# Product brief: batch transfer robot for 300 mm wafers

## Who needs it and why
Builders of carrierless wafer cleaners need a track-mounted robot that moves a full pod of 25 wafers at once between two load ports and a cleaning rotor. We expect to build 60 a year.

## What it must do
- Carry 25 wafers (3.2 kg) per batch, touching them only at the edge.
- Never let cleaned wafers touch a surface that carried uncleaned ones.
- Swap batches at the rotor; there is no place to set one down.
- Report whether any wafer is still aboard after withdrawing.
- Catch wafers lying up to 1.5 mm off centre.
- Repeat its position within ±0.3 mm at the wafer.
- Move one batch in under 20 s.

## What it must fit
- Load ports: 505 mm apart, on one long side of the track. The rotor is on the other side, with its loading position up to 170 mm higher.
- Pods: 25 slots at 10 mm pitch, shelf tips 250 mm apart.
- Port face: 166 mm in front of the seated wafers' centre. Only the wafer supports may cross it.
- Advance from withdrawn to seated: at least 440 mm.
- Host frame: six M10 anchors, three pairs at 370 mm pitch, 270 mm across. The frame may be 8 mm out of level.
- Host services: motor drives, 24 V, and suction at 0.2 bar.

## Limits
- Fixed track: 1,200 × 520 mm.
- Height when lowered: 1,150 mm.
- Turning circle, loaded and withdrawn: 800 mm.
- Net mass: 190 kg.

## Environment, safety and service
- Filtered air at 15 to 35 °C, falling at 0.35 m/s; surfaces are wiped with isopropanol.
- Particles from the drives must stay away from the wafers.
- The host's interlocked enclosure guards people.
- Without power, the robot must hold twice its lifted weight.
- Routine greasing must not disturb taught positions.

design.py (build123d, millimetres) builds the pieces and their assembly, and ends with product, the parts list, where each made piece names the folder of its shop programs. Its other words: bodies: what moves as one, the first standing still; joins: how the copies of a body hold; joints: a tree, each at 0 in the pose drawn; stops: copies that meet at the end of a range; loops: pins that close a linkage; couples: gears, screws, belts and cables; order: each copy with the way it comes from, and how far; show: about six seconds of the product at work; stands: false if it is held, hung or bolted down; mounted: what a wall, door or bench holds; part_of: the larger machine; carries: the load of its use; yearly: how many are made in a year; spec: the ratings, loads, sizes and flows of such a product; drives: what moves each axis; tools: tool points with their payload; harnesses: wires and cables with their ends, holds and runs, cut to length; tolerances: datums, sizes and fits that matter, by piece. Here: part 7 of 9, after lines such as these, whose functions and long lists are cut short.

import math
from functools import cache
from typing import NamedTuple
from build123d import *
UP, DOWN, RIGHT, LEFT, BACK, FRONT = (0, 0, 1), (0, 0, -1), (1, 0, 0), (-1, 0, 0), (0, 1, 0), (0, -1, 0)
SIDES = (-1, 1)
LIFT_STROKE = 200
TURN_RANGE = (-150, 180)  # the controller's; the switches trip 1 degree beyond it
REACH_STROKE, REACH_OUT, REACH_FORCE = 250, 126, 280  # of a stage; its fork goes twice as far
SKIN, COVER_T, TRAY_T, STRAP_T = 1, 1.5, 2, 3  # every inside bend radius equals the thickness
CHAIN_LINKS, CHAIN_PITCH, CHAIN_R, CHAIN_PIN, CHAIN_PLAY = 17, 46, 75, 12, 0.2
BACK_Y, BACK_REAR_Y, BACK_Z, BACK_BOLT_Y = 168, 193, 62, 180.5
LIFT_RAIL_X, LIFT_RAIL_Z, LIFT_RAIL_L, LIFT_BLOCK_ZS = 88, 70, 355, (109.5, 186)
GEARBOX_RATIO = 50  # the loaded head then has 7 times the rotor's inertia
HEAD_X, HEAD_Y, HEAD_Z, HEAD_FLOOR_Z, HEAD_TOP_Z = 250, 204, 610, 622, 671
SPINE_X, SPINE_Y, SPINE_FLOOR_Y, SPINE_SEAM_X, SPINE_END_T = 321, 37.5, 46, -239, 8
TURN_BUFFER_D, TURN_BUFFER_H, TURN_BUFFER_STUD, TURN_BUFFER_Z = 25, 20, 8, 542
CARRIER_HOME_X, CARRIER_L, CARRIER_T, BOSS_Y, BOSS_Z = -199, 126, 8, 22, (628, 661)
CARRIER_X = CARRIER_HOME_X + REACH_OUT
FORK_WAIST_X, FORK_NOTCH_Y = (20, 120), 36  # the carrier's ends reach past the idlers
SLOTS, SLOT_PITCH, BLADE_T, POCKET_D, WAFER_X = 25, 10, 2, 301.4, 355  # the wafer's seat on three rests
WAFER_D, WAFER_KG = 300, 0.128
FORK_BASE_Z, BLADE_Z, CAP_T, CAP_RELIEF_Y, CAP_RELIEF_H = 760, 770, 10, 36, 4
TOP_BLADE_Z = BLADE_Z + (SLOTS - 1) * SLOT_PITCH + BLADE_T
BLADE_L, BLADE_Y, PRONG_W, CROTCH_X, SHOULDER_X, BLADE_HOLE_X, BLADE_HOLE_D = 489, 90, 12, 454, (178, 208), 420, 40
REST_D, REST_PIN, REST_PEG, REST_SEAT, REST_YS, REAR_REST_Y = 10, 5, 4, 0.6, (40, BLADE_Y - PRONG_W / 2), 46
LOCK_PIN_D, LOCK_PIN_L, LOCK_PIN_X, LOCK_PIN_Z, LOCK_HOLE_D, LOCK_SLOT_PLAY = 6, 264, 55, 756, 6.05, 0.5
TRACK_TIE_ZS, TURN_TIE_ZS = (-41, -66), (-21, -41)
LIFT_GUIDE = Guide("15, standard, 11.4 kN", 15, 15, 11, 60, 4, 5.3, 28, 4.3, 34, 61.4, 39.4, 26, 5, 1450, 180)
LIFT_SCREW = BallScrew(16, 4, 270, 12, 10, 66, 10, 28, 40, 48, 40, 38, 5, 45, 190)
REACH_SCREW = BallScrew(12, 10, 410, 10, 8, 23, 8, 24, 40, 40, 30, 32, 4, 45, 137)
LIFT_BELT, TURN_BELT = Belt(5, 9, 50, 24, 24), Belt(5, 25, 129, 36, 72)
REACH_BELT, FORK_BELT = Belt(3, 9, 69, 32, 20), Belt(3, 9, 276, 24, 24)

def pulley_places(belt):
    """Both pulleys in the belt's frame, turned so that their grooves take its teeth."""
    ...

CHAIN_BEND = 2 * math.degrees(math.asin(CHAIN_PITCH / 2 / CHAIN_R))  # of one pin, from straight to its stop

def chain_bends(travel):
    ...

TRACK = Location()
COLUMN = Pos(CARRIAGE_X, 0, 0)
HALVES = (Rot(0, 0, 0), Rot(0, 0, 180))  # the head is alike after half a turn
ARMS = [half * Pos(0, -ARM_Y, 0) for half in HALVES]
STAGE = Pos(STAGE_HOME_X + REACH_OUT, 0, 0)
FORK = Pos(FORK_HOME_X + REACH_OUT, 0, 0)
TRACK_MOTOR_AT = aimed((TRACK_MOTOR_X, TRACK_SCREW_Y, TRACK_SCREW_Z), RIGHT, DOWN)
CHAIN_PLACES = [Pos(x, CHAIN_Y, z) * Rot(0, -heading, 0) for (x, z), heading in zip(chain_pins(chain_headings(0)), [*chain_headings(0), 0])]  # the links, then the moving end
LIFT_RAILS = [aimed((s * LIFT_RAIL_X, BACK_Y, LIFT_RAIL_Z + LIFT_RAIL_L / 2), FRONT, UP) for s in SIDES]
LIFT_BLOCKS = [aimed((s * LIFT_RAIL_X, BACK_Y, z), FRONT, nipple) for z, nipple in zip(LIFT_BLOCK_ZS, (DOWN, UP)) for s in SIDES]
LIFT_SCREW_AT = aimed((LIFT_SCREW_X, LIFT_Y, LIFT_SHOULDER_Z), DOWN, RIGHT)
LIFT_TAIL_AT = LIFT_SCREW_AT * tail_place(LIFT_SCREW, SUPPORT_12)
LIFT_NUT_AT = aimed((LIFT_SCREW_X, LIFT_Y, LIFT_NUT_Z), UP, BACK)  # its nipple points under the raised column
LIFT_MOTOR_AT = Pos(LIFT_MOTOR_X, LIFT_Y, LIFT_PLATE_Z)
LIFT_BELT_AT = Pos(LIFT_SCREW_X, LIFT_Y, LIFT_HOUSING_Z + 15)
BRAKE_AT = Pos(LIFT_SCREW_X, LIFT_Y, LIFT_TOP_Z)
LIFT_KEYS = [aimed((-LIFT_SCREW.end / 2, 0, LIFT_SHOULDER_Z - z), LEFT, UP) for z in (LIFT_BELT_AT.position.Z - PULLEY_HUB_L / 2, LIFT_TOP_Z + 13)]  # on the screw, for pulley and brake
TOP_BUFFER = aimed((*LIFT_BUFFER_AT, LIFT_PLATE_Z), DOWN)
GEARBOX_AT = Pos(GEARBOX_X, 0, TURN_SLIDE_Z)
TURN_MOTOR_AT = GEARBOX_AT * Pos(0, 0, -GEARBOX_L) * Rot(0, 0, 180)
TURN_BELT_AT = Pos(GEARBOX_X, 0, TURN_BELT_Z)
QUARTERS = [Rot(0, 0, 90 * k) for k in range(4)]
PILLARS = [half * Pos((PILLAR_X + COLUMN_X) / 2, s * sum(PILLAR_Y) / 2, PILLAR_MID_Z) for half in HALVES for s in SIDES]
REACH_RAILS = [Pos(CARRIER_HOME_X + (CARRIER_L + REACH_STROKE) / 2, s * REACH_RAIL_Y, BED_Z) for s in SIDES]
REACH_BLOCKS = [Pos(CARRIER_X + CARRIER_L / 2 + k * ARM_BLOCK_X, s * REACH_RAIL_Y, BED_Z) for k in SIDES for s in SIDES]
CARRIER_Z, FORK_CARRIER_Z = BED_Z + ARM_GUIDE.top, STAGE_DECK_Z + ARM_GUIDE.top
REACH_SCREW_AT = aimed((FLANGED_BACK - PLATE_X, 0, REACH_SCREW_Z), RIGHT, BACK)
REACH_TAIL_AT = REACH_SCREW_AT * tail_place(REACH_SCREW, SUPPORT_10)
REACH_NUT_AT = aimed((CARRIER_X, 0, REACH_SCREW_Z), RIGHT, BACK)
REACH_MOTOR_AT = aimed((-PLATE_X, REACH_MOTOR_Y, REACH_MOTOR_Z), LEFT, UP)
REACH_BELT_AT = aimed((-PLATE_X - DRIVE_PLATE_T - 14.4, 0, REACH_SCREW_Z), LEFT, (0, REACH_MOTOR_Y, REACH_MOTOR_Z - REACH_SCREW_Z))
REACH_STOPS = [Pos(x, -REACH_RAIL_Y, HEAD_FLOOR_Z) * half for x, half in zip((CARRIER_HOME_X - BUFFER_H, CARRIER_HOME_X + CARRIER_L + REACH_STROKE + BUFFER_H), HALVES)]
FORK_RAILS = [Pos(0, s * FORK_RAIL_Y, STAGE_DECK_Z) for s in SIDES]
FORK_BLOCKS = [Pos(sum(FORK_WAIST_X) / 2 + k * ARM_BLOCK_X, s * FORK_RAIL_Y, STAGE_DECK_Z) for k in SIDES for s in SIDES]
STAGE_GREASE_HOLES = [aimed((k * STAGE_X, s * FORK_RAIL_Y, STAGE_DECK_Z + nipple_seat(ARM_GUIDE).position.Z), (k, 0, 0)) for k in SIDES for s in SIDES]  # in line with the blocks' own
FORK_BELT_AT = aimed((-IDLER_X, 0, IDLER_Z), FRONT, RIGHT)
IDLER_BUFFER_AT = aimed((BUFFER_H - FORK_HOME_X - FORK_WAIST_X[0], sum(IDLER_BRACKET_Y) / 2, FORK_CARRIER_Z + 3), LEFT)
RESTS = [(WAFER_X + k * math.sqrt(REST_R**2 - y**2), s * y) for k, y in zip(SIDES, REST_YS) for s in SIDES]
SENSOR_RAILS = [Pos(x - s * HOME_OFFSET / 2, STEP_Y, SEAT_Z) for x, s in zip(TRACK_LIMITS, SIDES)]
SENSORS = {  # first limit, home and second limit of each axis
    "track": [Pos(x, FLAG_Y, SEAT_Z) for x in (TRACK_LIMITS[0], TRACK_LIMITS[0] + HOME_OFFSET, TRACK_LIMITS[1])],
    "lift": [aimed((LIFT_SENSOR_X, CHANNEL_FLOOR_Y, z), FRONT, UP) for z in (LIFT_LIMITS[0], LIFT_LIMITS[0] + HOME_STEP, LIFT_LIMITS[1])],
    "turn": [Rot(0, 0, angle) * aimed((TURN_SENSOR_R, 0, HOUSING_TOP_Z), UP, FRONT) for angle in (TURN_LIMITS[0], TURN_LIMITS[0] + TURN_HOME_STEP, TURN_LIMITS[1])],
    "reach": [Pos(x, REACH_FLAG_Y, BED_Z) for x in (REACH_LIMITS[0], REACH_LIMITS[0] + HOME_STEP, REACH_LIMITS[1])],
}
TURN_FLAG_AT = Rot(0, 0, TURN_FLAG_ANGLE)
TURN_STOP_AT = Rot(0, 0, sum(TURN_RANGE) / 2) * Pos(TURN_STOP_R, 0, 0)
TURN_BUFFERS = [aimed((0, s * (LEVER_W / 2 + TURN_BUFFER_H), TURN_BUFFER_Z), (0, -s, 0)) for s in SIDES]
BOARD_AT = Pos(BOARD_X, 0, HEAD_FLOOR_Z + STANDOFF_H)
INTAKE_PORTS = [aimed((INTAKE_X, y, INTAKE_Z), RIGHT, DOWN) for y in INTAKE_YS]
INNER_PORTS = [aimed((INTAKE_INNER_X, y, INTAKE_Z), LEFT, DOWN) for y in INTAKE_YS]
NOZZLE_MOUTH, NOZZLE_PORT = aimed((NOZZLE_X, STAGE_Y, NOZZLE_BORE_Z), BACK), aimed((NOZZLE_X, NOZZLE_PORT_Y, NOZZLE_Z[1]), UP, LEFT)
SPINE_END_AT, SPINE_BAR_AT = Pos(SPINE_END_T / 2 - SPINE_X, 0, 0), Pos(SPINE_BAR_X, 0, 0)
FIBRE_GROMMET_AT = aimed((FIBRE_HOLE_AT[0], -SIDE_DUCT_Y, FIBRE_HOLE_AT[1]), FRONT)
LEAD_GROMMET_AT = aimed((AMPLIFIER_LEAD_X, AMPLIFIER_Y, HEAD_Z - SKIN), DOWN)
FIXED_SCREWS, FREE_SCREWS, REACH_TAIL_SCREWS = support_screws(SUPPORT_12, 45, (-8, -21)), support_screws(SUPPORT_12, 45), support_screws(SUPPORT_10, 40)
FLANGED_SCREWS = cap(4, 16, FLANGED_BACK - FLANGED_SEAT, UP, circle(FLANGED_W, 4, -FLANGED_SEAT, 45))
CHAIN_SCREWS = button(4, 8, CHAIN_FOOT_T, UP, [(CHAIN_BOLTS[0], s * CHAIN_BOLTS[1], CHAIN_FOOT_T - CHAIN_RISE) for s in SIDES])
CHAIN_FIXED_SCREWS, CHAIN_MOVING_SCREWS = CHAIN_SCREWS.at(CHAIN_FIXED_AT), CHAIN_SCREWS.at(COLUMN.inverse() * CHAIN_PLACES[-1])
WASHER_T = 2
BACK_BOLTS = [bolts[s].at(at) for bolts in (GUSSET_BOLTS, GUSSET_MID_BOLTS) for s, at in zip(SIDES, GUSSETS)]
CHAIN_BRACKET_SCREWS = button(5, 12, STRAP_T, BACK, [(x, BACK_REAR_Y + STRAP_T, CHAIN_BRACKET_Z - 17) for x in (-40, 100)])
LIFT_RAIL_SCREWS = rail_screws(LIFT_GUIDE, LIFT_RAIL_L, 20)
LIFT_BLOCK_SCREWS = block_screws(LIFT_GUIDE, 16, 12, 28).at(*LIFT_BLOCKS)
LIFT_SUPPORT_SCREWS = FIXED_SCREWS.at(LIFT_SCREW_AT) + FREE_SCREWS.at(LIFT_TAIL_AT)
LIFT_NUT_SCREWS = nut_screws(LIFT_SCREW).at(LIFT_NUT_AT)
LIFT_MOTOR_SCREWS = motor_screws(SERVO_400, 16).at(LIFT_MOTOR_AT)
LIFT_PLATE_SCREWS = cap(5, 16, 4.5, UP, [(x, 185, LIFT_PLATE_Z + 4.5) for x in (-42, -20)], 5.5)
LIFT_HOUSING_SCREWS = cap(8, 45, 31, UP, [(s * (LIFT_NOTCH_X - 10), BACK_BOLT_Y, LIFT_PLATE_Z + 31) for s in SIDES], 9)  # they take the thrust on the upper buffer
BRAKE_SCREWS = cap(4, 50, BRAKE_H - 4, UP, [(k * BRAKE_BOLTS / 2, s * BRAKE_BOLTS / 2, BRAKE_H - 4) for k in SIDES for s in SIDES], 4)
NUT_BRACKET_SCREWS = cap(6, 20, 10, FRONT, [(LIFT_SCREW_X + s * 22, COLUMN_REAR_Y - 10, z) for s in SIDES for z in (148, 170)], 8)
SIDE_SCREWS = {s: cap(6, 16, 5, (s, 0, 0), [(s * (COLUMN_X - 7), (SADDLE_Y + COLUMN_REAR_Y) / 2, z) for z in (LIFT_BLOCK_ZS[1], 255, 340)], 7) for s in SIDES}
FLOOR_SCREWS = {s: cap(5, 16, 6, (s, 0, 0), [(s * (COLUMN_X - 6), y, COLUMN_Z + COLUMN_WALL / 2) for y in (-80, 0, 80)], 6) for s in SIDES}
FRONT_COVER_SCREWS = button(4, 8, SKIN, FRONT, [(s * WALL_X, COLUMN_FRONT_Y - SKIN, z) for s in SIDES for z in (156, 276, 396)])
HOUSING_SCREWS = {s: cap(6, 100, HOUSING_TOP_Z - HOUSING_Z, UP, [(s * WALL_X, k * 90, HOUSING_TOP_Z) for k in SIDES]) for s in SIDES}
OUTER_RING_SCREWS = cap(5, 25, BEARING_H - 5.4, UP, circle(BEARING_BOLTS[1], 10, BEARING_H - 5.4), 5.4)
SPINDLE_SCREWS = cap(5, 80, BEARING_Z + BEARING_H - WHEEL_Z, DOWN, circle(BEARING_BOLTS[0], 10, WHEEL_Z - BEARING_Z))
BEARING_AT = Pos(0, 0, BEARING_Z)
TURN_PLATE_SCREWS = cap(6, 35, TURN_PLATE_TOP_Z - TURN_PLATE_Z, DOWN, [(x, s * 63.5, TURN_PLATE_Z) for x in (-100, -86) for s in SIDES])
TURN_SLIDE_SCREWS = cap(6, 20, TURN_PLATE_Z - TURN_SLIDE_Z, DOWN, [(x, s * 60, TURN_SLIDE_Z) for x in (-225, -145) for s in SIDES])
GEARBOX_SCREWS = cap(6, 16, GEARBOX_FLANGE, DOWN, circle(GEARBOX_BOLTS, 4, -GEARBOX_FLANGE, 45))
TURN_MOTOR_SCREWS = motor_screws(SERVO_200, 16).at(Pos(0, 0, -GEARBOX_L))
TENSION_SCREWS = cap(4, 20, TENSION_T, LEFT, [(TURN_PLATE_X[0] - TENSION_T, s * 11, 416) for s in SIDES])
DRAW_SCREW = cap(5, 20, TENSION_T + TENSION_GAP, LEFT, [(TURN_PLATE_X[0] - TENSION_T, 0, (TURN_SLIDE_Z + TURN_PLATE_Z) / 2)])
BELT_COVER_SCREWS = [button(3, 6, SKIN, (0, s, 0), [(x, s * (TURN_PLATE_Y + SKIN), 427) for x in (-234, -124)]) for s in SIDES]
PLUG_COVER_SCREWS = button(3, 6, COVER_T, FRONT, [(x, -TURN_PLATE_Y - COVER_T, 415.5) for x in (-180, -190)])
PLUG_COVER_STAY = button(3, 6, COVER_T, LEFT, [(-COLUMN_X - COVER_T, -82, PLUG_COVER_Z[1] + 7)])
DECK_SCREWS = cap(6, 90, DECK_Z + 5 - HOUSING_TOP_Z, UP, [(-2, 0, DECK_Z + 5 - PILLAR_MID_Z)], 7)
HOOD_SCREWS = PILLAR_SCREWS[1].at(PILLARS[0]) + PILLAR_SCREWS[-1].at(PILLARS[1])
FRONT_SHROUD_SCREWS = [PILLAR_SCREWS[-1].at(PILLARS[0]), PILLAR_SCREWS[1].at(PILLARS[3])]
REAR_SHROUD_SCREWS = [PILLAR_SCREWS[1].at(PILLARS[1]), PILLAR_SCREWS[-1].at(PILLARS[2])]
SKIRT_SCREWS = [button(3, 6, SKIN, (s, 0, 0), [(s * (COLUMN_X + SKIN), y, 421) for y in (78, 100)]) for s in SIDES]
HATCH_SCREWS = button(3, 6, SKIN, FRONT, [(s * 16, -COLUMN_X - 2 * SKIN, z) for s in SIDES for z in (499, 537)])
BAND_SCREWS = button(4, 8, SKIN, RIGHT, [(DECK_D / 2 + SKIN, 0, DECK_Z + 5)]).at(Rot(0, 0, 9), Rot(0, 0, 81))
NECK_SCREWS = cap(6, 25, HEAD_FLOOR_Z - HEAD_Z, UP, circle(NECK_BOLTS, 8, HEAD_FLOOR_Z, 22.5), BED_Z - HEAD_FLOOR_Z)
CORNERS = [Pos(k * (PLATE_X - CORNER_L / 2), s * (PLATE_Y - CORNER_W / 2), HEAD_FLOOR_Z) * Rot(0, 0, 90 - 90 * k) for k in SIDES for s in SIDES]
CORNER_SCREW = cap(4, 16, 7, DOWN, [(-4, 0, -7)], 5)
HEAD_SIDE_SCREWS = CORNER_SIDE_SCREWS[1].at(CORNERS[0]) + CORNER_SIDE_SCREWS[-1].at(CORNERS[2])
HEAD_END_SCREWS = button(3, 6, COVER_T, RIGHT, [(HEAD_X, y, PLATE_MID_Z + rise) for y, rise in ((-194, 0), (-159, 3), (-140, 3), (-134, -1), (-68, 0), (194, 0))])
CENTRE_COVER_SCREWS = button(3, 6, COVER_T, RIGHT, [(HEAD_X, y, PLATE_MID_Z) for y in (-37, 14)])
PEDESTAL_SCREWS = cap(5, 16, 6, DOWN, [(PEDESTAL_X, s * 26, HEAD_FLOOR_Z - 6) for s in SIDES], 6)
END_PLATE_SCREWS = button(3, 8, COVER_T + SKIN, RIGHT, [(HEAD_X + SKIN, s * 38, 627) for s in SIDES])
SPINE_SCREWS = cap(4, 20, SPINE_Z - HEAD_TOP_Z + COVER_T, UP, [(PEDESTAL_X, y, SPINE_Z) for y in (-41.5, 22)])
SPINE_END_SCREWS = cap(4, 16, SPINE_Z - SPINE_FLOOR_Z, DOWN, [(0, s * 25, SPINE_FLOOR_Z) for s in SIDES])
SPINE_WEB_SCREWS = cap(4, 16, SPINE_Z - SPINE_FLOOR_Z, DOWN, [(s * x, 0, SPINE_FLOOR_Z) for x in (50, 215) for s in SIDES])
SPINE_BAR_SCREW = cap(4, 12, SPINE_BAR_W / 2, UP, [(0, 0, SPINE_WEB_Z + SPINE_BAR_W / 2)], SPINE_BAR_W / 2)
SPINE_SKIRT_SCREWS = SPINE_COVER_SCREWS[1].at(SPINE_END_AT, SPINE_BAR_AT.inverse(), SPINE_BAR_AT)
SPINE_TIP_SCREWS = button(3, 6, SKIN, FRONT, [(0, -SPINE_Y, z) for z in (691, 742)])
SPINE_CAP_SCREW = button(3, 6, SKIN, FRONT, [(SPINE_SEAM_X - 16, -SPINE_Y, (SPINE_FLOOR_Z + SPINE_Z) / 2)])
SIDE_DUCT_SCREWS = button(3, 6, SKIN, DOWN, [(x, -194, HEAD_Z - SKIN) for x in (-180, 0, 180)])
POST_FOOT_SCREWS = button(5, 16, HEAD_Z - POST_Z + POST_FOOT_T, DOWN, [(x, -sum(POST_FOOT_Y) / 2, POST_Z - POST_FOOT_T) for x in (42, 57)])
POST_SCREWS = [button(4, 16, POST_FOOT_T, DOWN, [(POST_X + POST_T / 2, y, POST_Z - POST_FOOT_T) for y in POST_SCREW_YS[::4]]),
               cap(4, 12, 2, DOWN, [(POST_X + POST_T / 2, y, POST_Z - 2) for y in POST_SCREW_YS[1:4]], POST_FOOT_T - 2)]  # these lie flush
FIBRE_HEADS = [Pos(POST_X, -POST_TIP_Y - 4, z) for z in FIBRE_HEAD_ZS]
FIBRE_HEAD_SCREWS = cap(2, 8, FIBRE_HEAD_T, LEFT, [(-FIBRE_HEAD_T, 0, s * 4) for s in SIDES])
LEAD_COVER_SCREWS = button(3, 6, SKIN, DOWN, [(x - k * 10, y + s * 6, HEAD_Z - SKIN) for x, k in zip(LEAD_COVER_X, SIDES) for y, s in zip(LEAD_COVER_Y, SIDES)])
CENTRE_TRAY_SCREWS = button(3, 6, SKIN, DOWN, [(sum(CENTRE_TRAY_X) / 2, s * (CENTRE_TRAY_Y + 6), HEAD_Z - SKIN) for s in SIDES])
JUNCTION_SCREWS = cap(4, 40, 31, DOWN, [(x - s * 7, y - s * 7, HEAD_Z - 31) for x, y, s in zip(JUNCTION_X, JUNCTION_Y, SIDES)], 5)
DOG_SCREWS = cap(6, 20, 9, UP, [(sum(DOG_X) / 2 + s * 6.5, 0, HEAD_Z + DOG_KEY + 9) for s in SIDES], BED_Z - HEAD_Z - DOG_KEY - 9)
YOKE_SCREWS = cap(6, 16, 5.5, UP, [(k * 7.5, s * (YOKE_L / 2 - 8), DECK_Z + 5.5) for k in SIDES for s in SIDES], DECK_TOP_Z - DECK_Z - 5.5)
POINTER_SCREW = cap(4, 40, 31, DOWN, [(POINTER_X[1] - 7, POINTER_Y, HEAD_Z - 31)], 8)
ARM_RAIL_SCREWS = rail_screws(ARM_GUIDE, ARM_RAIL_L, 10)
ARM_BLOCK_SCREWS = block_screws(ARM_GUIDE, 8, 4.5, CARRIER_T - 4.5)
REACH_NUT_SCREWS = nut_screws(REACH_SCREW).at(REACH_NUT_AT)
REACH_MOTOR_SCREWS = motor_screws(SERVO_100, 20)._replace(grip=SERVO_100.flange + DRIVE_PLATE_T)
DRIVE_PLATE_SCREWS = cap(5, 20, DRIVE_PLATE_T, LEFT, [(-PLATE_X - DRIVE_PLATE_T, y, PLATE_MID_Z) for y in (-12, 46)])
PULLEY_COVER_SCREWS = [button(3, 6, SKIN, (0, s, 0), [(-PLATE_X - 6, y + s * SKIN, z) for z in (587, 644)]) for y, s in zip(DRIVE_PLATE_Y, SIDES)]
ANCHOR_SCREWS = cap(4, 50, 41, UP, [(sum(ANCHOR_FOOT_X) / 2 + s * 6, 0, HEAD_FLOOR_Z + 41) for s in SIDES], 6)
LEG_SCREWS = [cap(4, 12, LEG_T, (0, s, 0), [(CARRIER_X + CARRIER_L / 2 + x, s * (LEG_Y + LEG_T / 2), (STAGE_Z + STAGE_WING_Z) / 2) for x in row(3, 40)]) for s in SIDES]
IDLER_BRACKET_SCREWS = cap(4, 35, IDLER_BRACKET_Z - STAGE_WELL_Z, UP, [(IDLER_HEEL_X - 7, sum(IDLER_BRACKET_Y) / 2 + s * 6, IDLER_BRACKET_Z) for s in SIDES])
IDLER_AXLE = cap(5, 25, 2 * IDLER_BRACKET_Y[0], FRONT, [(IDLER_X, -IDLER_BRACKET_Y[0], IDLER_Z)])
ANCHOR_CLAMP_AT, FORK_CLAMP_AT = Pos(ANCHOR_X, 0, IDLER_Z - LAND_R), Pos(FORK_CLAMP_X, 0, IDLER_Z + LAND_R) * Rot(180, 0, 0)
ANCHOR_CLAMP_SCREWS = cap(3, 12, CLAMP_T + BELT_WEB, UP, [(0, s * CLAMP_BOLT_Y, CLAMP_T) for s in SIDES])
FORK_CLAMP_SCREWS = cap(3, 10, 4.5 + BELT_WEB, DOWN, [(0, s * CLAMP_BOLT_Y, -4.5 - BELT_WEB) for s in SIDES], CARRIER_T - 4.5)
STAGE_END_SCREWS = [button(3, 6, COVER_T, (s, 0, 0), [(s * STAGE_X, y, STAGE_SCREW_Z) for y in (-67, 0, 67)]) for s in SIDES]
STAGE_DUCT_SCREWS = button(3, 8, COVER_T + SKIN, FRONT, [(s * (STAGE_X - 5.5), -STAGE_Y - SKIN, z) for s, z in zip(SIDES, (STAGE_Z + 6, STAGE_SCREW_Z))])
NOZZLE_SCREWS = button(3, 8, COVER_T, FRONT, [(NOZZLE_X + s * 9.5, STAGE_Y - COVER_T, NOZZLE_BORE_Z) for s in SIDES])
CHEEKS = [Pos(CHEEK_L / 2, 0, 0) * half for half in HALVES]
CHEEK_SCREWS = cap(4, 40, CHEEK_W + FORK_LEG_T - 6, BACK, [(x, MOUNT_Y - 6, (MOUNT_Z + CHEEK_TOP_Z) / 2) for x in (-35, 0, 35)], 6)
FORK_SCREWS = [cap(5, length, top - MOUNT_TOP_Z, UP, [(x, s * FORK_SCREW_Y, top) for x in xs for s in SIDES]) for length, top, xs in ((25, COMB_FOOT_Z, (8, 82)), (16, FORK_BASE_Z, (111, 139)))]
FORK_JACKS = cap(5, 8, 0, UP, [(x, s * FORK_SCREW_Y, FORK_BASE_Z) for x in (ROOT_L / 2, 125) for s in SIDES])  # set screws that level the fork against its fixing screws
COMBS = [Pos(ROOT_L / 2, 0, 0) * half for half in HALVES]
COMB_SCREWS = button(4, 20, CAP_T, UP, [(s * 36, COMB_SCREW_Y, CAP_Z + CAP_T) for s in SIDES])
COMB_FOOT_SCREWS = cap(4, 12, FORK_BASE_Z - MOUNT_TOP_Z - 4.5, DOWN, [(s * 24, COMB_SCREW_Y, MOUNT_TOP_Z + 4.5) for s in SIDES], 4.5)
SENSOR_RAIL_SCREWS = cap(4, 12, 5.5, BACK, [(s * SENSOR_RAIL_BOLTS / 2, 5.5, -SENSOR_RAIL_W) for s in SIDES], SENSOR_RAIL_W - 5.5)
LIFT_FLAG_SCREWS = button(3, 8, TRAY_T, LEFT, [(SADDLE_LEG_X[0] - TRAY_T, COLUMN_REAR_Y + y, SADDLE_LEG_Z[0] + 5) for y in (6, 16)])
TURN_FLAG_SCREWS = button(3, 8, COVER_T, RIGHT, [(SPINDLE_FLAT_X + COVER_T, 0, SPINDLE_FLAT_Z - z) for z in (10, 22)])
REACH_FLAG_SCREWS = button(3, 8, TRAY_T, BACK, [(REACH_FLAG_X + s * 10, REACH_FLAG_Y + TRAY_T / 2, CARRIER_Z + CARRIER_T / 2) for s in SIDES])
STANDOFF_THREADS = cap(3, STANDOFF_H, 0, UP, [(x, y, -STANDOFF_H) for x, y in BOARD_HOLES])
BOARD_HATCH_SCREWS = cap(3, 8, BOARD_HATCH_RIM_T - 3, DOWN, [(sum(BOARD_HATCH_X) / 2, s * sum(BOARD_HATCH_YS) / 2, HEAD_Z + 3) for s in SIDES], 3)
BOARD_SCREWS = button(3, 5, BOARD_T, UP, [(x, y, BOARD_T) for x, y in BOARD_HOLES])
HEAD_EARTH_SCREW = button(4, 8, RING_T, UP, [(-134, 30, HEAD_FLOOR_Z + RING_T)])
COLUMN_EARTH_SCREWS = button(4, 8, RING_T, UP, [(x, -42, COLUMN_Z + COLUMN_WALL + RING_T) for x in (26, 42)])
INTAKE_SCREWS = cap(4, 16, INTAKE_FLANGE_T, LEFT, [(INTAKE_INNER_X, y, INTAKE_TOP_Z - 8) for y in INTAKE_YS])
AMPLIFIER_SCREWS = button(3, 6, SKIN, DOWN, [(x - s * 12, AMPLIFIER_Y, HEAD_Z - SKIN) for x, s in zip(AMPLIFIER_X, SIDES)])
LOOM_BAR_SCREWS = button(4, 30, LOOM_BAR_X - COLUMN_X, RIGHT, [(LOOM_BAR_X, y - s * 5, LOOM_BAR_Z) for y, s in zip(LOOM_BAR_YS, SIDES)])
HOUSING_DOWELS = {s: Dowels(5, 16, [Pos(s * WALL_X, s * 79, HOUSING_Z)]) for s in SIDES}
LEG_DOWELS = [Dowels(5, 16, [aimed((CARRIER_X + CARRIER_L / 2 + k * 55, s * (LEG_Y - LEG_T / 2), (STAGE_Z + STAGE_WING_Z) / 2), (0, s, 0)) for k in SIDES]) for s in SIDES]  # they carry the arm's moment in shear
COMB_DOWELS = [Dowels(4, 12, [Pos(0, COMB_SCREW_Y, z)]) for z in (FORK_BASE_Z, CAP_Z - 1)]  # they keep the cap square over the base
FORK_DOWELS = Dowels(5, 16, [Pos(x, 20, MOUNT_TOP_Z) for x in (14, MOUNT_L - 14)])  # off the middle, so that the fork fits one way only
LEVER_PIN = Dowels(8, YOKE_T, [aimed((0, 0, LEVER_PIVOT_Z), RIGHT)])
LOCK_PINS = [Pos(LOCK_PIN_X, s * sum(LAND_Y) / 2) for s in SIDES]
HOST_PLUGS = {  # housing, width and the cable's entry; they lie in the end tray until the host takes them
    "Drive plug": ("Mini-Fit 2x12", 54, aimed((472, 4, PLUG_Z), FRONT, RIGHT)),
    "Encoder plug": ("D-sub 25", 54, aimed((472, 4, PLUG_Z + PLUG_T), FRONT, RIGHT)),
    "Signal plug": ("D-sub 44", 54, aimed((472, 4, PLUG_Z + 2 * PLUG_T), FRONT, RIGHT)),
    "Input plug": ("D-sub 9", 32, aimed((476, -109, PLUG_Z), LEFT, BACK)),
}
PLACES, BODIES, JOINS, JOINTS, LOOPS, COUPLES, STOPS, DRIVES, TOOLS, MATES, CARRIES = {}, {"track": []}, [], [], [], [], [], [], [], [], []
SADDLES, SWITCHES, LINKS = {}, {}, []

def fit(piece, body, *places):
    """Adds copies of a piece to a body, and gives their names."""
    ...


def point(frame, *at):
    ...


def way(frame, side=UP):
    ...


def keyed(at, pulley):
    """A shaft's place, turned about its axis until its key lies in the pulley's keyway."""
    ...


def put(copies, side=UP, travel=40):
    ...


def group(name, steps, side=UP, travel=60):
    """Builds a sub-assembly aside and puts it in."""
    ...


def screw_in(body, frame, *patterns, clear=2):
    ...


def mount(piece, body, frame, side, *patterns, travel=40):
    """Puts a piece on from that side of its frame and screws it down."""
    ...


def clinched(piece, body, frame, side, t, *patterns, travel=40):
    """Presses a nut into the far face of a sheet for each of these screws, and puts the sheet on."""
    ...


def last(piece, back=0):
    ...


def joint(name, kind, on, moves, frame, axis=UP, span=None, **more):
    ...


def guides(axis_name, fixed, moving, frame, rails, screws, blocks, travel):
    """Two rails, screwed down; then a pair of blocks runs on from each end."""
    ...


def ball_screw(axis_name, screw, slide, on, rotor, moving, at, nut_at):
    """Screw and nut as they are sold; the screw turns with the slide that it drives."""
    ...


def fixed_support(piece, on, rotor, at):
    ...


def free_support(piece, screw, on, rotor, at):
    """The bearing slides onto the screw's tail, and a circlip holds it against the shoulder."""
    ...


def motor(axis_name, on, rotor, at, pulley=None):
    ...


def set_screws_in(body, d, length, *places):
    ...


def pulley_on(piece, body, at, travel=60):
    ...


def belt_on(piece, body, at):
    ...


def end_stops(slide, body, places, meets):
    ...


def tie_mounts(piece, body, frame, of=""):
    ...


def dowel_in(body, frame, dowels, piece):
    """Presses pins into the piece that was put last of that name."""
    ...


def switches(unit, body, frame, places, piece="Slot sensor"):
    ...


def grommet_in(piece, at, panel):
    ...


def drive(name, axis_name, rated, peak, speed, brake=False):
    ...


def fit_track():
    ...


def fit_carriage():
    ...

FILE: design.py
def fit_lift():
    joint("lift", "slide", "carriage", "column", COLUMN * Pos(0, BACK_Y - LIFT_GUIDE.top, sum(LIFT_BLOCK_ZS) / 2), UP, (0, LIFT_STROKE))
    joint("lift rotor", "hinge", "carriage", "lift rotor", COLUMN * LIFT_MOTOR_AT, DOWN)
    on_screw, on_motor = (COLUMN * LIFT_BELT_AT * at for at in pulley_places(LIFT_BELT))
    screw = keyed(COLUMN * LIFT_SCREW_AT, on_screw)
    lift = mount("Back plate", "carriage", COLUMN, UP) + switches("lift", "carriage", COLUMN, SENSORS["lift"], "Short slot sensor") + tie_mounts("Back plate", "carriage", COLUMN)
    lift += guides("Lift", "carriage", "column", COLUMN, LIFT_RAILS, LIFT_RAIL_SCREWS, [COLUMN * at for at in LIFT_BLOCKS], 280)
    lift += group("lift screw",
                  ball_screw("Lift", LIFT_SCREW, "lift", "carriage", "lift screw", "column", screw, COLUMN * LIFT_NUT_AT)
                  + mount("Lift nut bracket", "column", COLUMN, UP, LIFT_NUT_SCREWS, travel=370)
                  + fixed_support("Fixed support", "carriage", "lift screw", COLUMN * LIFT_SCREW_AT)
                  + free_support("Free support", LIFT_SCREW, "carriage", "lift screw", COLUMN * LIFT_TAIL_AT), FRONT)
    lift += screw_in("carriage", COLUMN, LIFT_SUPPORT_SCREWS)
    lift += group("lift motor", mount("Lift motor plate", "carriage", COLUMN, UP) + motor("Lift", "carriage", "lift rotor", COLUMN * LIFT_MOTOR_AT, on_motor)
                  + screw_in("carriage", COLUMN, LIFT_MOTOR_SCREWS) + mount("Buffer", "carriage", COLUMN * TOP_BUFFER, UP), UP, 170)
    STOPS.append({"joint": "lift", "at": LIFT_STROKE, "between": [last("Lift nut bracket"), last("Buffer")]})
    lift += screw_in("carriage", COLUMN, LIFT_PLATE_SCREWS)
    for at in LIFT_KEYS:
        lift += mount("Lift key", "lift screw", screw * at, UP, travel=5)
    lift += pulley_on("Lift screw pulley", "lift screw", on_screw) + pulley_on("Lift motor pulley", "lift rotor", on_motor)
    lift += belt_on("Lift belt", "carriage", COLUMN * LIFT_BELT_AT) + mount("Lift belt housing", "carriage", COLUMN, UP, LIFT_HOUSING_SCREWS, travel=60)
    COUPLES.append({"follows": "lift rotor", "drive": "lift screw", "between": [last("Lift motor pulley"), last("Lift screw pulley")], "belt": last("Lift belt")})
    lift += put(fit("Lift brake case", "carriage", COLUMN * BRAKE_AT) + fit("Lift brake hub", "lift screw", keyed(COLUMN * BRAKE_AT, on_screw))) + screw_in("carriage", COLUMN * BRAKE_AT, BRAKE_SCREWS)
    drive("lift", "Lift", 1750, 5250, 200, brake=True)  # 1.27 and 3.8 N m on a lead of 4, at 88%; the load turns back with 0.6 N m, the brake holds 2
    lift += group("saddle", mount("Saddle", "column", COLUMN, UP) + mount("Lift flag", "column", COLUMN, LEFT, LIFT_FLAG_SCREWS), FRONT)
    lift += screw_in("column", COLUMN, LIFT_BLOCK_SCREWS, NUT_BRACKET_SCREWS)
    lift += mount("Right column side", "column", COLUMN, RIGHT, SIDE_SCREWS[1]) + tie_mounts("Right column side", "column", COLUMN)
    lift += mount("Intake block", "column", COLUMN, LEFT, INTAKE_SCREWS) + put(fit("Branch fitting", "column", *[COLUMN * at for at in INNER_PORTS]), LEFT)
    lift += mount("Left column side", "column", COLUMN, LEFT, SIDE_SCREWS[-1])
    lift += mount("Column floor", "column", COLUMN, DOWN, *FLOOR_SCREWS.values()) + tie_mounts("Column floor", "column", COLUMN)
    for s, piece in zip(SIDES, ("Left column side", "Right column side")):
        lift += dowel_in("column", COLUMN, HOUSING_DOWELS[s], piece)
    steps = group("lift", lift, UP, 360) + put(fit("Hose elbow", "column", *[COLUMN * at for at in INTAKE_PORTS]), RIGHT)
    for bolts in BACK_BOLTS[:2]:
        steps += put(fit("Washer", "carriage", *[COLUMN * at * Pos(0, 0, -WASHER_T) for at in bolts.places]), way(bolts.places[0]))
    steps += screw_in("carriage", COLUMN, *BACK_BOLTS) + clinched("Chain bracket", "carriage", COLUMN, BACK, STRAP_T, CHAIN_MOVING_SCREWS)
    return steps + screw_in("carriage", COLUMN, CHAIN_BRACKET_SCREWS)


FIRST_PIN, MIDDLE_PIN, LAST_PIN = 5, 9, 14


def fit_chain():
    """Each half hangs on its end bracket, and the middle pin closes the chain."""
    bodies = ["track"] * FIRST_PIN + [f"chain link {min(k, LAST_PIN) + 1}" for k in range(FIRST_PIN, CHAIN_LINKS)] + ["carriage"]
    steps = mount("Chain moving end", "carriage", CHAIN_PLACES[-1], UP, CHAIN_SCREWS)
    for k in range(CHAIN_LINKS):
        LINKS.extend(fit("Chain link with dividers" if k % 2 == 0 else "Chain link", bodies[k], CHAIN_PLACES[k]))
    copies = [last("Chain fixed end"), *LINKS]
    for k, (before, after, at, bend) in enumerate(zip(["track", *bodies], bodies, CHAIN_PLACES, chain_bends(0))):
        if before == after:
            JOINS.append([copies[k], copies[k + 1], "linked"])
        elif k == MIDDLE_PIN:
            LOOPS.append({"between": [before, after], "at": point(at), "axis": list(BACK)})
        else:
            on, moves, axis = (before, after, BACK) if k < MIDDLE_PIN else (after, before, FRONT)
            joint(f"chain pin {k}", "hinge", on, moves, at, axis, (round(-bend - 1, 1), round(CHAIN_BEND - bend + 1, 1)), limp=True)  # with a degree of play
    return steps + [{"put": [link], "in_place": "opened"} for link in LINKS]


def fit_turning_unit():
    bearing, gearbox, pinion = COLUMN * BEARING_AT, COLUMN * GEARBOX_AT, pulley_places(TURN_BELT)[0]
    joint("turn", "hinge", "column", "head", bearing, UP, TURN_RANGE)
    joint("turn pinion", "hinge", "column", "turn pinion", gearbox)
    joint("turn rotor", "hinge", "column", "turn rotor", COLUMN * TURN_MOTOR_AT)
    unit = mount("Turn housing", "column", COLUMN, UP)
    unit += put(fit("Turn bearing outer ring", "column", bearing) + fit("Turn bearing inner ring", "head", bearing)) + screw_in("column", bearing, OUTER_RING_SCREWS)
    unit += mount("Spindle", "head", bearing, UP) + mount("Turn wheel", "head", bearing, DOWN, SPINDLE_SCREWS, travel=90)
    unit += mount("Turn flag", "head", COLUMN * TURN_FLAG_AT, RIGHT, TURN_FLAG_SCREWS) + switches("turn", "column", COLUMN, SENSORS["turn"], "Short slot sensor")
    unit += mount("Turn motor plate", "column", COLUMN, DOWN, TURN_PLATE_SCREWS) + mount("Turn motor slide", "column", COLUMN, DOWN, TURN_SLIDE_SCREWS)
    gears = put(fit("Gearbox case", "column", gearbox) + fit("Gearbox shaft", "turn pinion", gearbox * pinion) + fit("Gearbox hub", "turn rotor", gearbox))
    unit += group("gearbox", gears + pulley_on("Turn pinion", "turn pinion", COLUMN * TURN_BELT_AT * pinion), DOWN, 75)
    unit += screw_in("column", gearbox, GEARBOX_SCREWS) + motor("Turn", "column", "turn rotor", COLUMN * TURN_MOTOR_AT) + screw_in("column", gearbox, TURN_MOTOR_SCREWS)
    JOINS.append([last("Gearbox hub"), last("Turn motor shaft"), "clamp"])
    unit += belt_on("Turn belt", "column", COLUMN * TURN_BELT_AT)
    unit += mount("Tension block", "column", COLUMN, LEFT, TENSION_SCREWS, DRAW_SCREW)
    COUPLES.append({"follows": "turn pinion", "drive": "turn", "between": [last("Turn pinion"), last("Turn wheel")], "belt": last("Turn belt")})
    COUPLES.append({"follows": "turn rotor", "drive": "turn pinion", "ratio": GEARBOX_RATIO, "between": [last("Gearbox hub"), last("Gearbox shaft")], "unit": True})
    drive("turn", "Turn", 23, 46, 180)  # 0.64 N m through 50:1 and 2:1 could give 57; the drive limits the torque for the belt
    return group("turning unit", unit) + screw_in("column", COLUMN, *HOUSING_SCREWS.values())


def fit_sensors_and_ties():
    steps = [step for at in SENSOR_RAILS for step in mount("Sensor rail", "track", at, UP, SENSOR_RAIL_SCREWS)]
    steps += switches("track", "track", TRACK, SENSORS["track"])
    for axis_name, body, at, zs in (("Track", "track", TRACK_MOTOR_AT, TRACK_TIE_ZS), ("Turn", "column", COLUMN * TURN_MOTOR_AT * HALVES[1], TURN_TIE_ZS)):
        ties = fit("Motor tie", body, *[at * Pos(0, 0, z) for z in zs])
        JOINS.extend([tie, last(f"{axis_name} motor case"), "tie"] for tie in ties)
        steps += [{"put": ties, "in_place": "tied"}]
    for piece, body in (("Right gusset", "carriage"), ("Lift belt housing", "carriage"), ("Turn housing", "column")):
        steps += tie_mounts(piece, body, COLUMN)
    for (piece, (_, _, at)), under in zip(HOST_PLUGS.items(), ("Right end tray", "Drive plug", "Encoder plug", "Right end tray")):
        steps += put(fit(piece, "track", at))
        JOINS.append([last(piece), last(under), "rests"])
    return steps + mount("Loom bar", "column", COLUMN, RIGHT, LOOM_BAR_SCREWS)


def fit_column_covers():
    steps = put(fit("Pillar", "column", *[COLUMN * at for at in PILLARS]))
    steps += clinched("Front shroud", "column", COLUMN, UP, SKIN, HATCH_SCREWS, travel=80) + screw_in("column", COLUMN, *FRONT_SHROUD_SCREWS)
    steps += mount("Hatch", "column", COLUMN, FRONT, HATCH_SCREWS)
    steps += mount("Rear shroud", "column", COLUMN, UP, *REAR_SHROUD_SCREWS, *SKIRT_SCREWS, travel=150)
    at = COLUMN * TURN_STOP_AT
    stop = mount("Turn stop yoke", "column", at, UP)
    for seat in TURN_BUFFERS:
        stop += [{"put": fit("Turn buffer", "column", at * seat), "path": [way(at * seat, (0, 0, TURN_BUFFER_STUD + 1)), [0, 0, 40]]}]
    stop += mount("Turn stop", "column", at, UP, travel=60) + dowel_in("column", at, LEVER_PIN, "Turn stop yoke")
    deck = mount("Deck", "column", COLUMN, UP) + group("turn stop", stop, DOWN) + screw_in("column", at, YOKE_SCREWS)
    steps += group("deck", deck, UP, 120) + screw_in("column", COLUMN, DECK_SCREWS.at(*PILLARS))
    steps += mount("Turn belt cover", "column", COLUMN, LEFT, *BELT_COVER_SCREWS, travel=150)
    steps += mount("Right hood", "column", COLUMN, RIGHT, HOOD_SCREWS) + mount("Left hood", "column", COLUMN * HALVES[1], RIGHT, HOOD_SCREWS)
    for quarter in QUARTERS:
        steps += mount("Deck band", "column", COLUMN * quarter, (1, 1, 0), *[BAND_SCREWS._replace(places=[at]) for at in BAND_SCREWS.places])
    return steps


def fit_reach_drive(n, arm):
    slide, stage, screw, rotor = f"reach {n}", f"stage {n}", f"reach screw {n}", f"reach rotor {n}"
    joint(slide, "slide", "head", stage, arm * Pos(CARRIER_X + CARRIER_L / 2, 0, CARRIER_Z), RIGHT, (-REACH_OUT, REACH_STROKE - REACH_OUT))
    joint(rotor, "hinge", "head", rotor, arm * REACH_MOTOR_AT, DOWN)
    steps = switches(f"reach{n}", "head", arm, SENSORS["reach"]) + guides("Arm", "head", stage, arm, REACH_RAILS, ARM_RAIL_SCREWS, [arm * at for at in REACH_BLOCKS], 200)
    steps += group(screw,
                   ball_screw("Reach", REACH_SCREW, slide, "head", screw, stage, arm * REACH_SCREW_AT, arm * REACH_NUT_AT)
                   + mount("Reach carrier", stage, arm, RIGHT, REACH_NUT_SCREWS, travel=300)
                   + group(f"drive plate {n}", fixed_support("Flanged support", "head", screw, arm * REACH_SCREW_AT)
                           + mount("Drive plate", "head", arm, LEFT, FLANGED_SCREWS.at(REACH_SCREW_AT)), way(arm, LEFT), 70)
                   + free_support("Small free support", REACH_SCREW, "head", screw, arm * REACH_TAIL_AT), UP, 80)
    steps += screw_in(stage, arm, ARM_BLOCK_SCREWS.at(*REACH_BLOCKS)) + screw_in("head", arm, DRIVE_PLATE_SCREWS, REACH_TAIL_SCREWS.at(REACH_TAIL_AT))
    steps += mount("Reach flag", stage, arm, UP, REACH_FLAG_SCREWS)
    on_screw, on_motor = (arm * REACH_BELT_AT * at for at in pulley_places(REACH_BELT))
    steps += pulley_on("Reach pulley", screw, on_screw)
    steps += group(rotor, motor("Reach", "head", rotor, arm * REACH_MOTOR_AT) + pulley_on("Reach motor pulley", rotor, on_motor), way(arm, RIGHT), 40)
    steps += mount("Motor nut plate", "head", arm * REACH_MOTOR_AT, UP, REACH_MOTOR_SCREWS)
    steps += belt_on("Reach belt", "head", arm * REACH_BELT_AT)
    COUPLES.append({"follows": rotor, "drive": screw, "between": [last("Reach motor pulley"), last("Reach pulley")], "belt": last("Reach belt")})
    drive(slide, "Reach", REACH_FORCE, 550, 300)  # 0.32 N m through 1.6:1 on a lead of 10, at 88%; the drive limits the peak for the belts
    return steps + end_stops(slide, "head", [arm * at for at in REACH_STOPS], last("Reach carrier")) + mount("Belt anchor", "head", arm, UP, ANCHOR_SCREWS)

def fit_head():
    head = mount("Head plate", "head", COLUMN, UP) + tie_mounts("Head plate", "head", COLUMN)
    for n, arm in enumerate(ARMS, 1):
        head += fit_reach_drive(n, COLUMN * arm) + mount("Lead cover", "head", COLUMN * arm, DOWN, LEAD_COVER_SCREWS)
    for at in CORNERS:
        head += mount("Corner post", "head", COLUMN * at, UP, CORNER_SCREW)
    for half in HALVES:
        head += mount("Pedestal", "head", COLUMN * half, UP, PEDESTAL_SCREWS) + mount("Centre tray", "head", COLUMN * half, DOWN, CENTRE_TRAY_SCREWS)
        hatch = mount("Board hatch", "head", COLUMN * half, UP) + put(fit("Board standoff", "head", *STANDOFF_THREADS.at(COLUMN * half * BOARD_AT).places))
        hatch += mount("Junction board", "head", COLUMN * half * BOARD_AT, UP, BOARD_SCREWS)
        head += group(last("Board hatch").lower(), hatch, DOWN) + screw_in("head", COLUMN * half, BOARD_HATCH_SCREWS)
        duct = mount("Head side duct", "head", COLUMN * half, UP) + mount("Fibre amplifier", "head", COLUMN * half, BACK, AMPLIFIER_SCREWS)
        duct += grommet_in("Fibre grommet", COLUMN * half * FIBRE_GROMMET_AT, "Head side duct") + grommet_in("Lead grommet", COLUMN * half * LEAD_GROMMET_AT, "Head side duct")
        head += group(last("Head side duct").lower(), duct, way(half, FRONT)) + screw_in("head", COLUMN * half, SIDE_DUCT_SCREWS)
    for piece, screws in (("Junction box", JUNCTION_SCREWS), ("Turn dog", DOG_SCREWS), ("Turn pointer", POINTER_SCREW)):
        head += mount(piece, "head", COLUMN, DOWN, screws)
    steps = group("head", head) + screw_in("head", COLUMN, NECK_SCREWS, HEAD_EARTH_SCREW) + screw_in("column", COLUMN, COLUMN_EARTH_SCREWS)
    for half in HALVES:
        steps += mount("Head cover", "head", COLUMN * half, UP, HEAD_SIDE_SCREWS, travel=80)
    for half, arm in zip(HALVES, ARMS):
        steps += screw_in("head", COLUMN * half, HEAD_END_SCREWS) + mount("Pulley cover", "head", COLUMN * arm, LEFT, *PULLEY_COVER_SCREWS)
    return steps


def fit_stage(n, arm):
    body, fork, stage, carrier = f"stage {n}", f"fork {n}", arm * STAGE, arm * STAGE * FORK
    joint(fork, "slide", body, fork, carrier * Pos(sum(FORK_WAIST_X) / 2, 0, FORK_CARRIER_Z), RIGHT, (-REACH_OUT, REACH_STROKE - REACH_OUT))
    steps, idlers = mount("Stage plate", body, stage, UP), []
    steps += guides("Arm", body, fork, stage, FORK_RAILS, ARM_RAIL_SCREWS, [carrier * at for at in FORK_BLOCKS], 200)
    for end, half, at, limit in zip(("rear", "front"), HALVES[::-1], pulley_places(FORK_BELT), (-REACH_OUT, REACH_STROKE - REACH_OUT)):
        idler, place = f"{end} idler {n}", stage * FORK_BELT_AT * at
        joint(idler, "hinge", body, idler, place)
        bracket = mount("Idler bracket", body, stage * half, UP) + put(fit("Idler sleeve", body, place) + fit("Idler wheel", idler, place), way(stage * half, FRONT))
        bracket += screw_in(body, stage * half, IDLER_AXLE) + mount("Buffer", body, stage * half * IDLER_BUFFER_AT, UP)
        idlers += group(idler, bracket)
        STOPS.append({"joint": fork, "at": limit, "between": [f"Fork carrier-{n}", last("Buffer")]})
    steps += group(f"doubling belt {n}", idlers + belt_on("Fork belt", body, stage * FORK_BELT_AT))  # both idlers go in from above with the belt round them
    steps += screw_in(body, stage, IDLER_BRACKET_SCREWS.at(*HALVES))
    steps = [{"group": body, "steps": steps}, {"put": [f"@{body}"], "path": [way(arm, (-REACH_OUT - 3, 0, 0)), [0, 0, 60]]}]  # over the anchor's head, then forward
    for dowels in LEG_DOWELS:
        steps += dowel_in(body, arm, dowels, "Stage plate")
    steps += screw_in(body, arm, *LEG_SCREWS, clear=20)
    steps += [{"put": fit("Anchor clamp", "head", arm * ANCHOR_CLAMP_AT), "path": [[0, 0, 9], way(arm, (0, 20, 0)), [0, 0, 40]]}]
    steps += screw_in("head", arm * ANCHOR_CLAMP_AT, ANCHOR_CLAMP_SCREWS)
    steps += mount("Fork clamp", fork, carrier * FORK_CLAMP_AT, BACK, travel=20)
    steps += mount("Fork carrier", fork, carrier, UP, ARM_BLOCK_SCREWS.at(*FORK_BLOCKS), FORK_CLAMP_SCREWS.at(FORK_CLAMP_AT))
    front, rear, belt, feed = last("Idler wheel"), last("Idler wheel", 1), last("Fork belt"), FORK_BELT.first * FORK_BELT.pitch / 360
    COUPLES.append({"follows": f"front idler {n}", "drive": f"reach {n}", "ratio": -1 / feed, "between": [front, last("Anchor clamp")], "belt": belt})
    COUPLES.append({"follows": f"rear idler {n}", "drive": f"front idler {n}", "between": [rear, front], "belt": belt})
    COUPLES.append({"follows": fork, "drive": f"front idler {n}", "ratio": -feed, "between": [last("Fork clamp"), front], "belt": belt})
    cover = mount("Stage cover", body, stage, UP) + mount("Stage nozzle", body, stage, BACK, NOZZLE_SCREWS) + mount("Stage hose elbow", body, stage * NOZZLE_PORT, UP)
    for at in STAGE_GREASE_HOLES:
        cover += mount("Grease plug", body, stage * at, UP, travel=10)
        JOINS.append([last("Grease plug"), last("Stage cover"), "press"])
    steps += group(f"stage cover {n}", cover, UP, 80) + screw_in(body, stage, *STAGE_END_SCREWS) + mount("Stage side duct", body, stage, FRONT, STAGE_DUCT_SCREWS)
    steps += group(f"mount {n}", mount("Fork mount", fork, carrier, UP) + dowel_in(fork, carrier, FORK_DOWELS, "Fork mount"))
    for at in CHEEKS:
        steps += mount("Mount cheek", fork, carrier * at, BACK, CHEEK_SCREWS)
    return steps


def fit_spine():
    """The centre cover's halves slide in lengthwise under the stages, then floor and web under the stages' nozzles."""
    steps = []
    for half in HALVES:
        steps += mount("Head centre cover", "head", COLUMN * half, RIGHT, CENTRE_COVER_SCREWS, travel=HEAD_X + 10) + mount("Head end plate", "head", COLUMN * half, RIGHT, END_PLATE_SCREWS)
    beam = mount("Spine floor", "head", COLUMN, UP) + mount("Spine web", "head", COLUMN, UP, SPINE_WEB_SCREWS) + tie_mounts("Spine web", "head", COLUMN)
    steps += group("spine", beam, RIGHT, 2 * SPINE_X + 20) + screw_in("head", COLUMN, SPINE_SCREWS.at(*HALVES))
    for half in HALVES:
        steps += mount("Spine end", "head", COLUMN * half * SPINE_END_AT, UP, SPINE_END_SCREWS, travel=80) + mount("Spine bar", "head", COLUMN * half * SPINE_BAR_AT, UP, SPINE_BAR_SCREW)
    steps += mount("Spine cover", "head", COLUMN, UP, *[SPINE_SKIRT_SCREWS.at(half) for half in HALVES])
    for half in HALVES:
        steps += mount("Spine cap", "head", COLUMN * half, FRONT, SPINE_TIP_SCREWS.at(SPINE_END_AT), SPINE_CAP_SCREW)
    return steps


def fit_posts():
    steps = []
    for n, half in enumerate(HALVES, 1):
        steps += mount("Post foot", "head", COLUMN * half, DOWN, POST_FOOT_SCREWS, travel=20) + mount("Sensor post", "head", COLUMN * half, UP, *POST_SCREWS)
        steps += tie_mounts("Sensor post", "head", COLUMN * half, f" of arm {n}")
        for at in FIBRE_HEADS:
            steps += mount("Fibre head", "head", COLUMN * half * at, LEFT, FIBRE_HEAD_SCREWS)
    return steps


def fit_fork(n, arm):
    body, frame = f"fork {n}", arm * STAGE * FORK
    rack = mount("Fork base", body, frame, UP) + set_screws_in(body, FORK_JACKS.d, FORK_JACKS.length, *FORK_JACKS.at(frame).places)
    for at in COMBS:
        rack += dowel_in(body, frame * at, COMB_DOWELS[0], "Fork base") + mount("Fork comb", body, frame * at, UP, COMB_FOOT_SCREWS)
        rack += dowel_in(body, frame * at, COMB_DOWELS[1], "Fork comb")
    steps = group(body, rack) + screw_in(body, frame, *FORK_SCREWS)
    for k in range(SLOTS):
        level = frame * Pos(0, 0, BLADE_Z + k * SLOT_PITCH)
        blade = mount("Blade", body, level, UP)
        rests = fit("Edge rest", body, *[level * Pos(x, y, BLADE_T) for x, y in RESTS[2:]]) + fit("Rear rest", body, level * Pos(WAFER_X, 0, BLADE_T))
        JOINS.extend([rest, last("Blade"), "glue"] for rest in rests)  # low-outgassing epoxy
        steps += group(last("Blade").lower(), blade + put(rests, UP, 6), way(frame, RIGHT), BLADE_L)
    steps += put(fit("Lock pin", body, *[frame * at * Pos(0, 0, LOCK_PIN_Z) for at in LOCK_PINS]), UP, LOCK_PIN_L)
    steps += mount("Fork cap", body, frame, UP, COMB_SCREWS.at(*COMBS))
    TOOLS.append({"on": last("Blade", SLOTS // 2), "at": point(frame, WAFER_X, 0, BLADE_Z + SLOTS // 2 * SLOT_PITCH + BLADE_T), "payload_kg": SLOTS * WAFER_KG})
    CARRIES.append({"on": [last("Blade", k) for k in range(SLOTS)], "newtons": round(9.81 * SLOTS * WAFER_KG, 1)})
    MATES.append([last("Blade"), "wafer pocket 300", point(frame, WAFER_X, 0, TOP_BLADE_Z + REST_SEAT), list(UP)])
    return steps


ORDER = fit_track() + fit_carriage() + fit_lift() + fit_chain() + fit_turning_unit() + fit_sensors_and_ties() + fit_column_covers() + fit_head()
ORDER += [step for n, arm in enumerate(ARMS, 1) for step in fit_stage(n, COLUMN * arm)] + fit_spine() + fit_posts()
ORDER += mount("Column front cover", "column", COLUMN, FRONT, FRONT_COVER_SCREWS)  # once leads and hoses are plugged in
ORDER += mount("Plug cover", "column", COLUMN, FRONT, PLUG_COVER_SCREWS, PLUG_COVER_STAY)
ORDER += [step for n, arm in enumerate(ARMS, 1) for step in fit_fork(n, COLUMN * arm)]


# ================================================================ wiring
# The servo drives, the 24 V supply, the stop circuit and the exhaust's side-channel blower (0.2 bar of suction) stand in the host tool; every line ends at a plug.
#   track drive    200 V 1.5 A      track motor             servo loom, track leads
#   lift drive     200 V 2.6 A      lift motor              servo loom, chain, lift leads
#   brake output   24 V 0.35 A      lift brake              in the lift motor's cable; without current it holds
#   turn drive     200 V 1.5 A      turn motor              servo loom, chain, lift loop, turn leads
#   reach drives   200 V 0.9 A      reach motors            servo loom, chain, lift loop, reach leads
#   encoder ports  5 V 0.1 A each   five serial encoders    twisted pairs; the screen's drain has its own pin in every plug
#   inputs         24 V 0.05 A      track home and limits   service loom
#   inputs         24 V 0.05 A      lift home and limits    in the lift encoder's cable
#   inputs         24 V 0.05 A      turn home and limits    servo loom, chain, lift loop, turn switches
#   inputs         24 V 0.1 A each  an arm's junction board in the reach encoder's cable; fused with 0.2 A on the board
#   each board     24 V             reach home and limits, and the post's fibre amplifier, each by its own lead
#   earth          a core to each motor, spliced to its cable's screen at both ends; rings on the base, the column's floor and the head plate
#   exhaust        one 8 mm hose    duct at the track screw service loom
#   exhaust        two 8 mm hoses   head and both stages    service loom, chain, lift loop; then four of 6 mm through the spindle
SWITCH_NAMES = ("near", "home", "far")
CORES = {"power": (("U", "red"), ("V", "white"), ("W", "black"), ("PE", "green-yellow")), "brake": (("B+", "yellow"), ("B-", "blue")),
         "encoder": (("5V", "red"), ("0V", "black"), ("D+", "blue"), ("D-", "violet"), ("SCREEN", "bare")), "sensor": (("24V", "brown"), ("0V", "blue"), ("OUT", "black")),
         "board": (("SUPPLY", "brown"), ("GND", "white"), ("NEAR", "green"), ("HOME", "yellow"), ("FAR", "grey"), ("BEAM", "pink"))}
COLOUR_CODE = ("white", "brown", "green", "yellow", "grey", "pink", "blue", "red", "black", "violet", "grey-pink", "red-blue", "white-green")  # DIN 47100
CORES["switches"] = tuple(zip([f"{name}_{net}" for name in SWITCH_NAMES for net, _ in CORES["sensor"]], COLOUR_CODE))
MOTOR_AMPS = {"track": 1.5, "lift": 2.6, "turn": 1.5, "reach1": 0.9, "reach2": 0.9}
AMPS = {"brake": 0.35, "encoder": 0.1, "sensor": 0.02, "switches": 0.02, "board": 0.1}
LOOM_CABLE = {"power": ("4x0.75 screened robot cable", 7), "encoder": ("2x2x0.25 twisted pair screened robot cable", 6), "power+brake": ("6x0.5 screened robot cable", 7.6),
              "encoder+switches": ("7x2x0.14 twisted pair screened robot cable", 6.6), "encoder+board": ("5x2x0.14 twisted pair screened robot cable", 5.9)}
THIN_CABLE = {"power": ("4x0.34 screened robot cable", 5.2), "encoder": ("2x2x0.14 twisted pair screened robot cable", 4.4), "brake": ("2x0.25 cable", 3.8), "sensor": ("3x0.14 cable", 3.6),
              "switches": ("10x0.14 robot cable", 5.4), "board": ("6x0.14 robot cable", 4.5)}
EARTH_WIRE, FIBRE_D, TRUNK_D = "AWG16 green-yellow flex", 1.3, 26
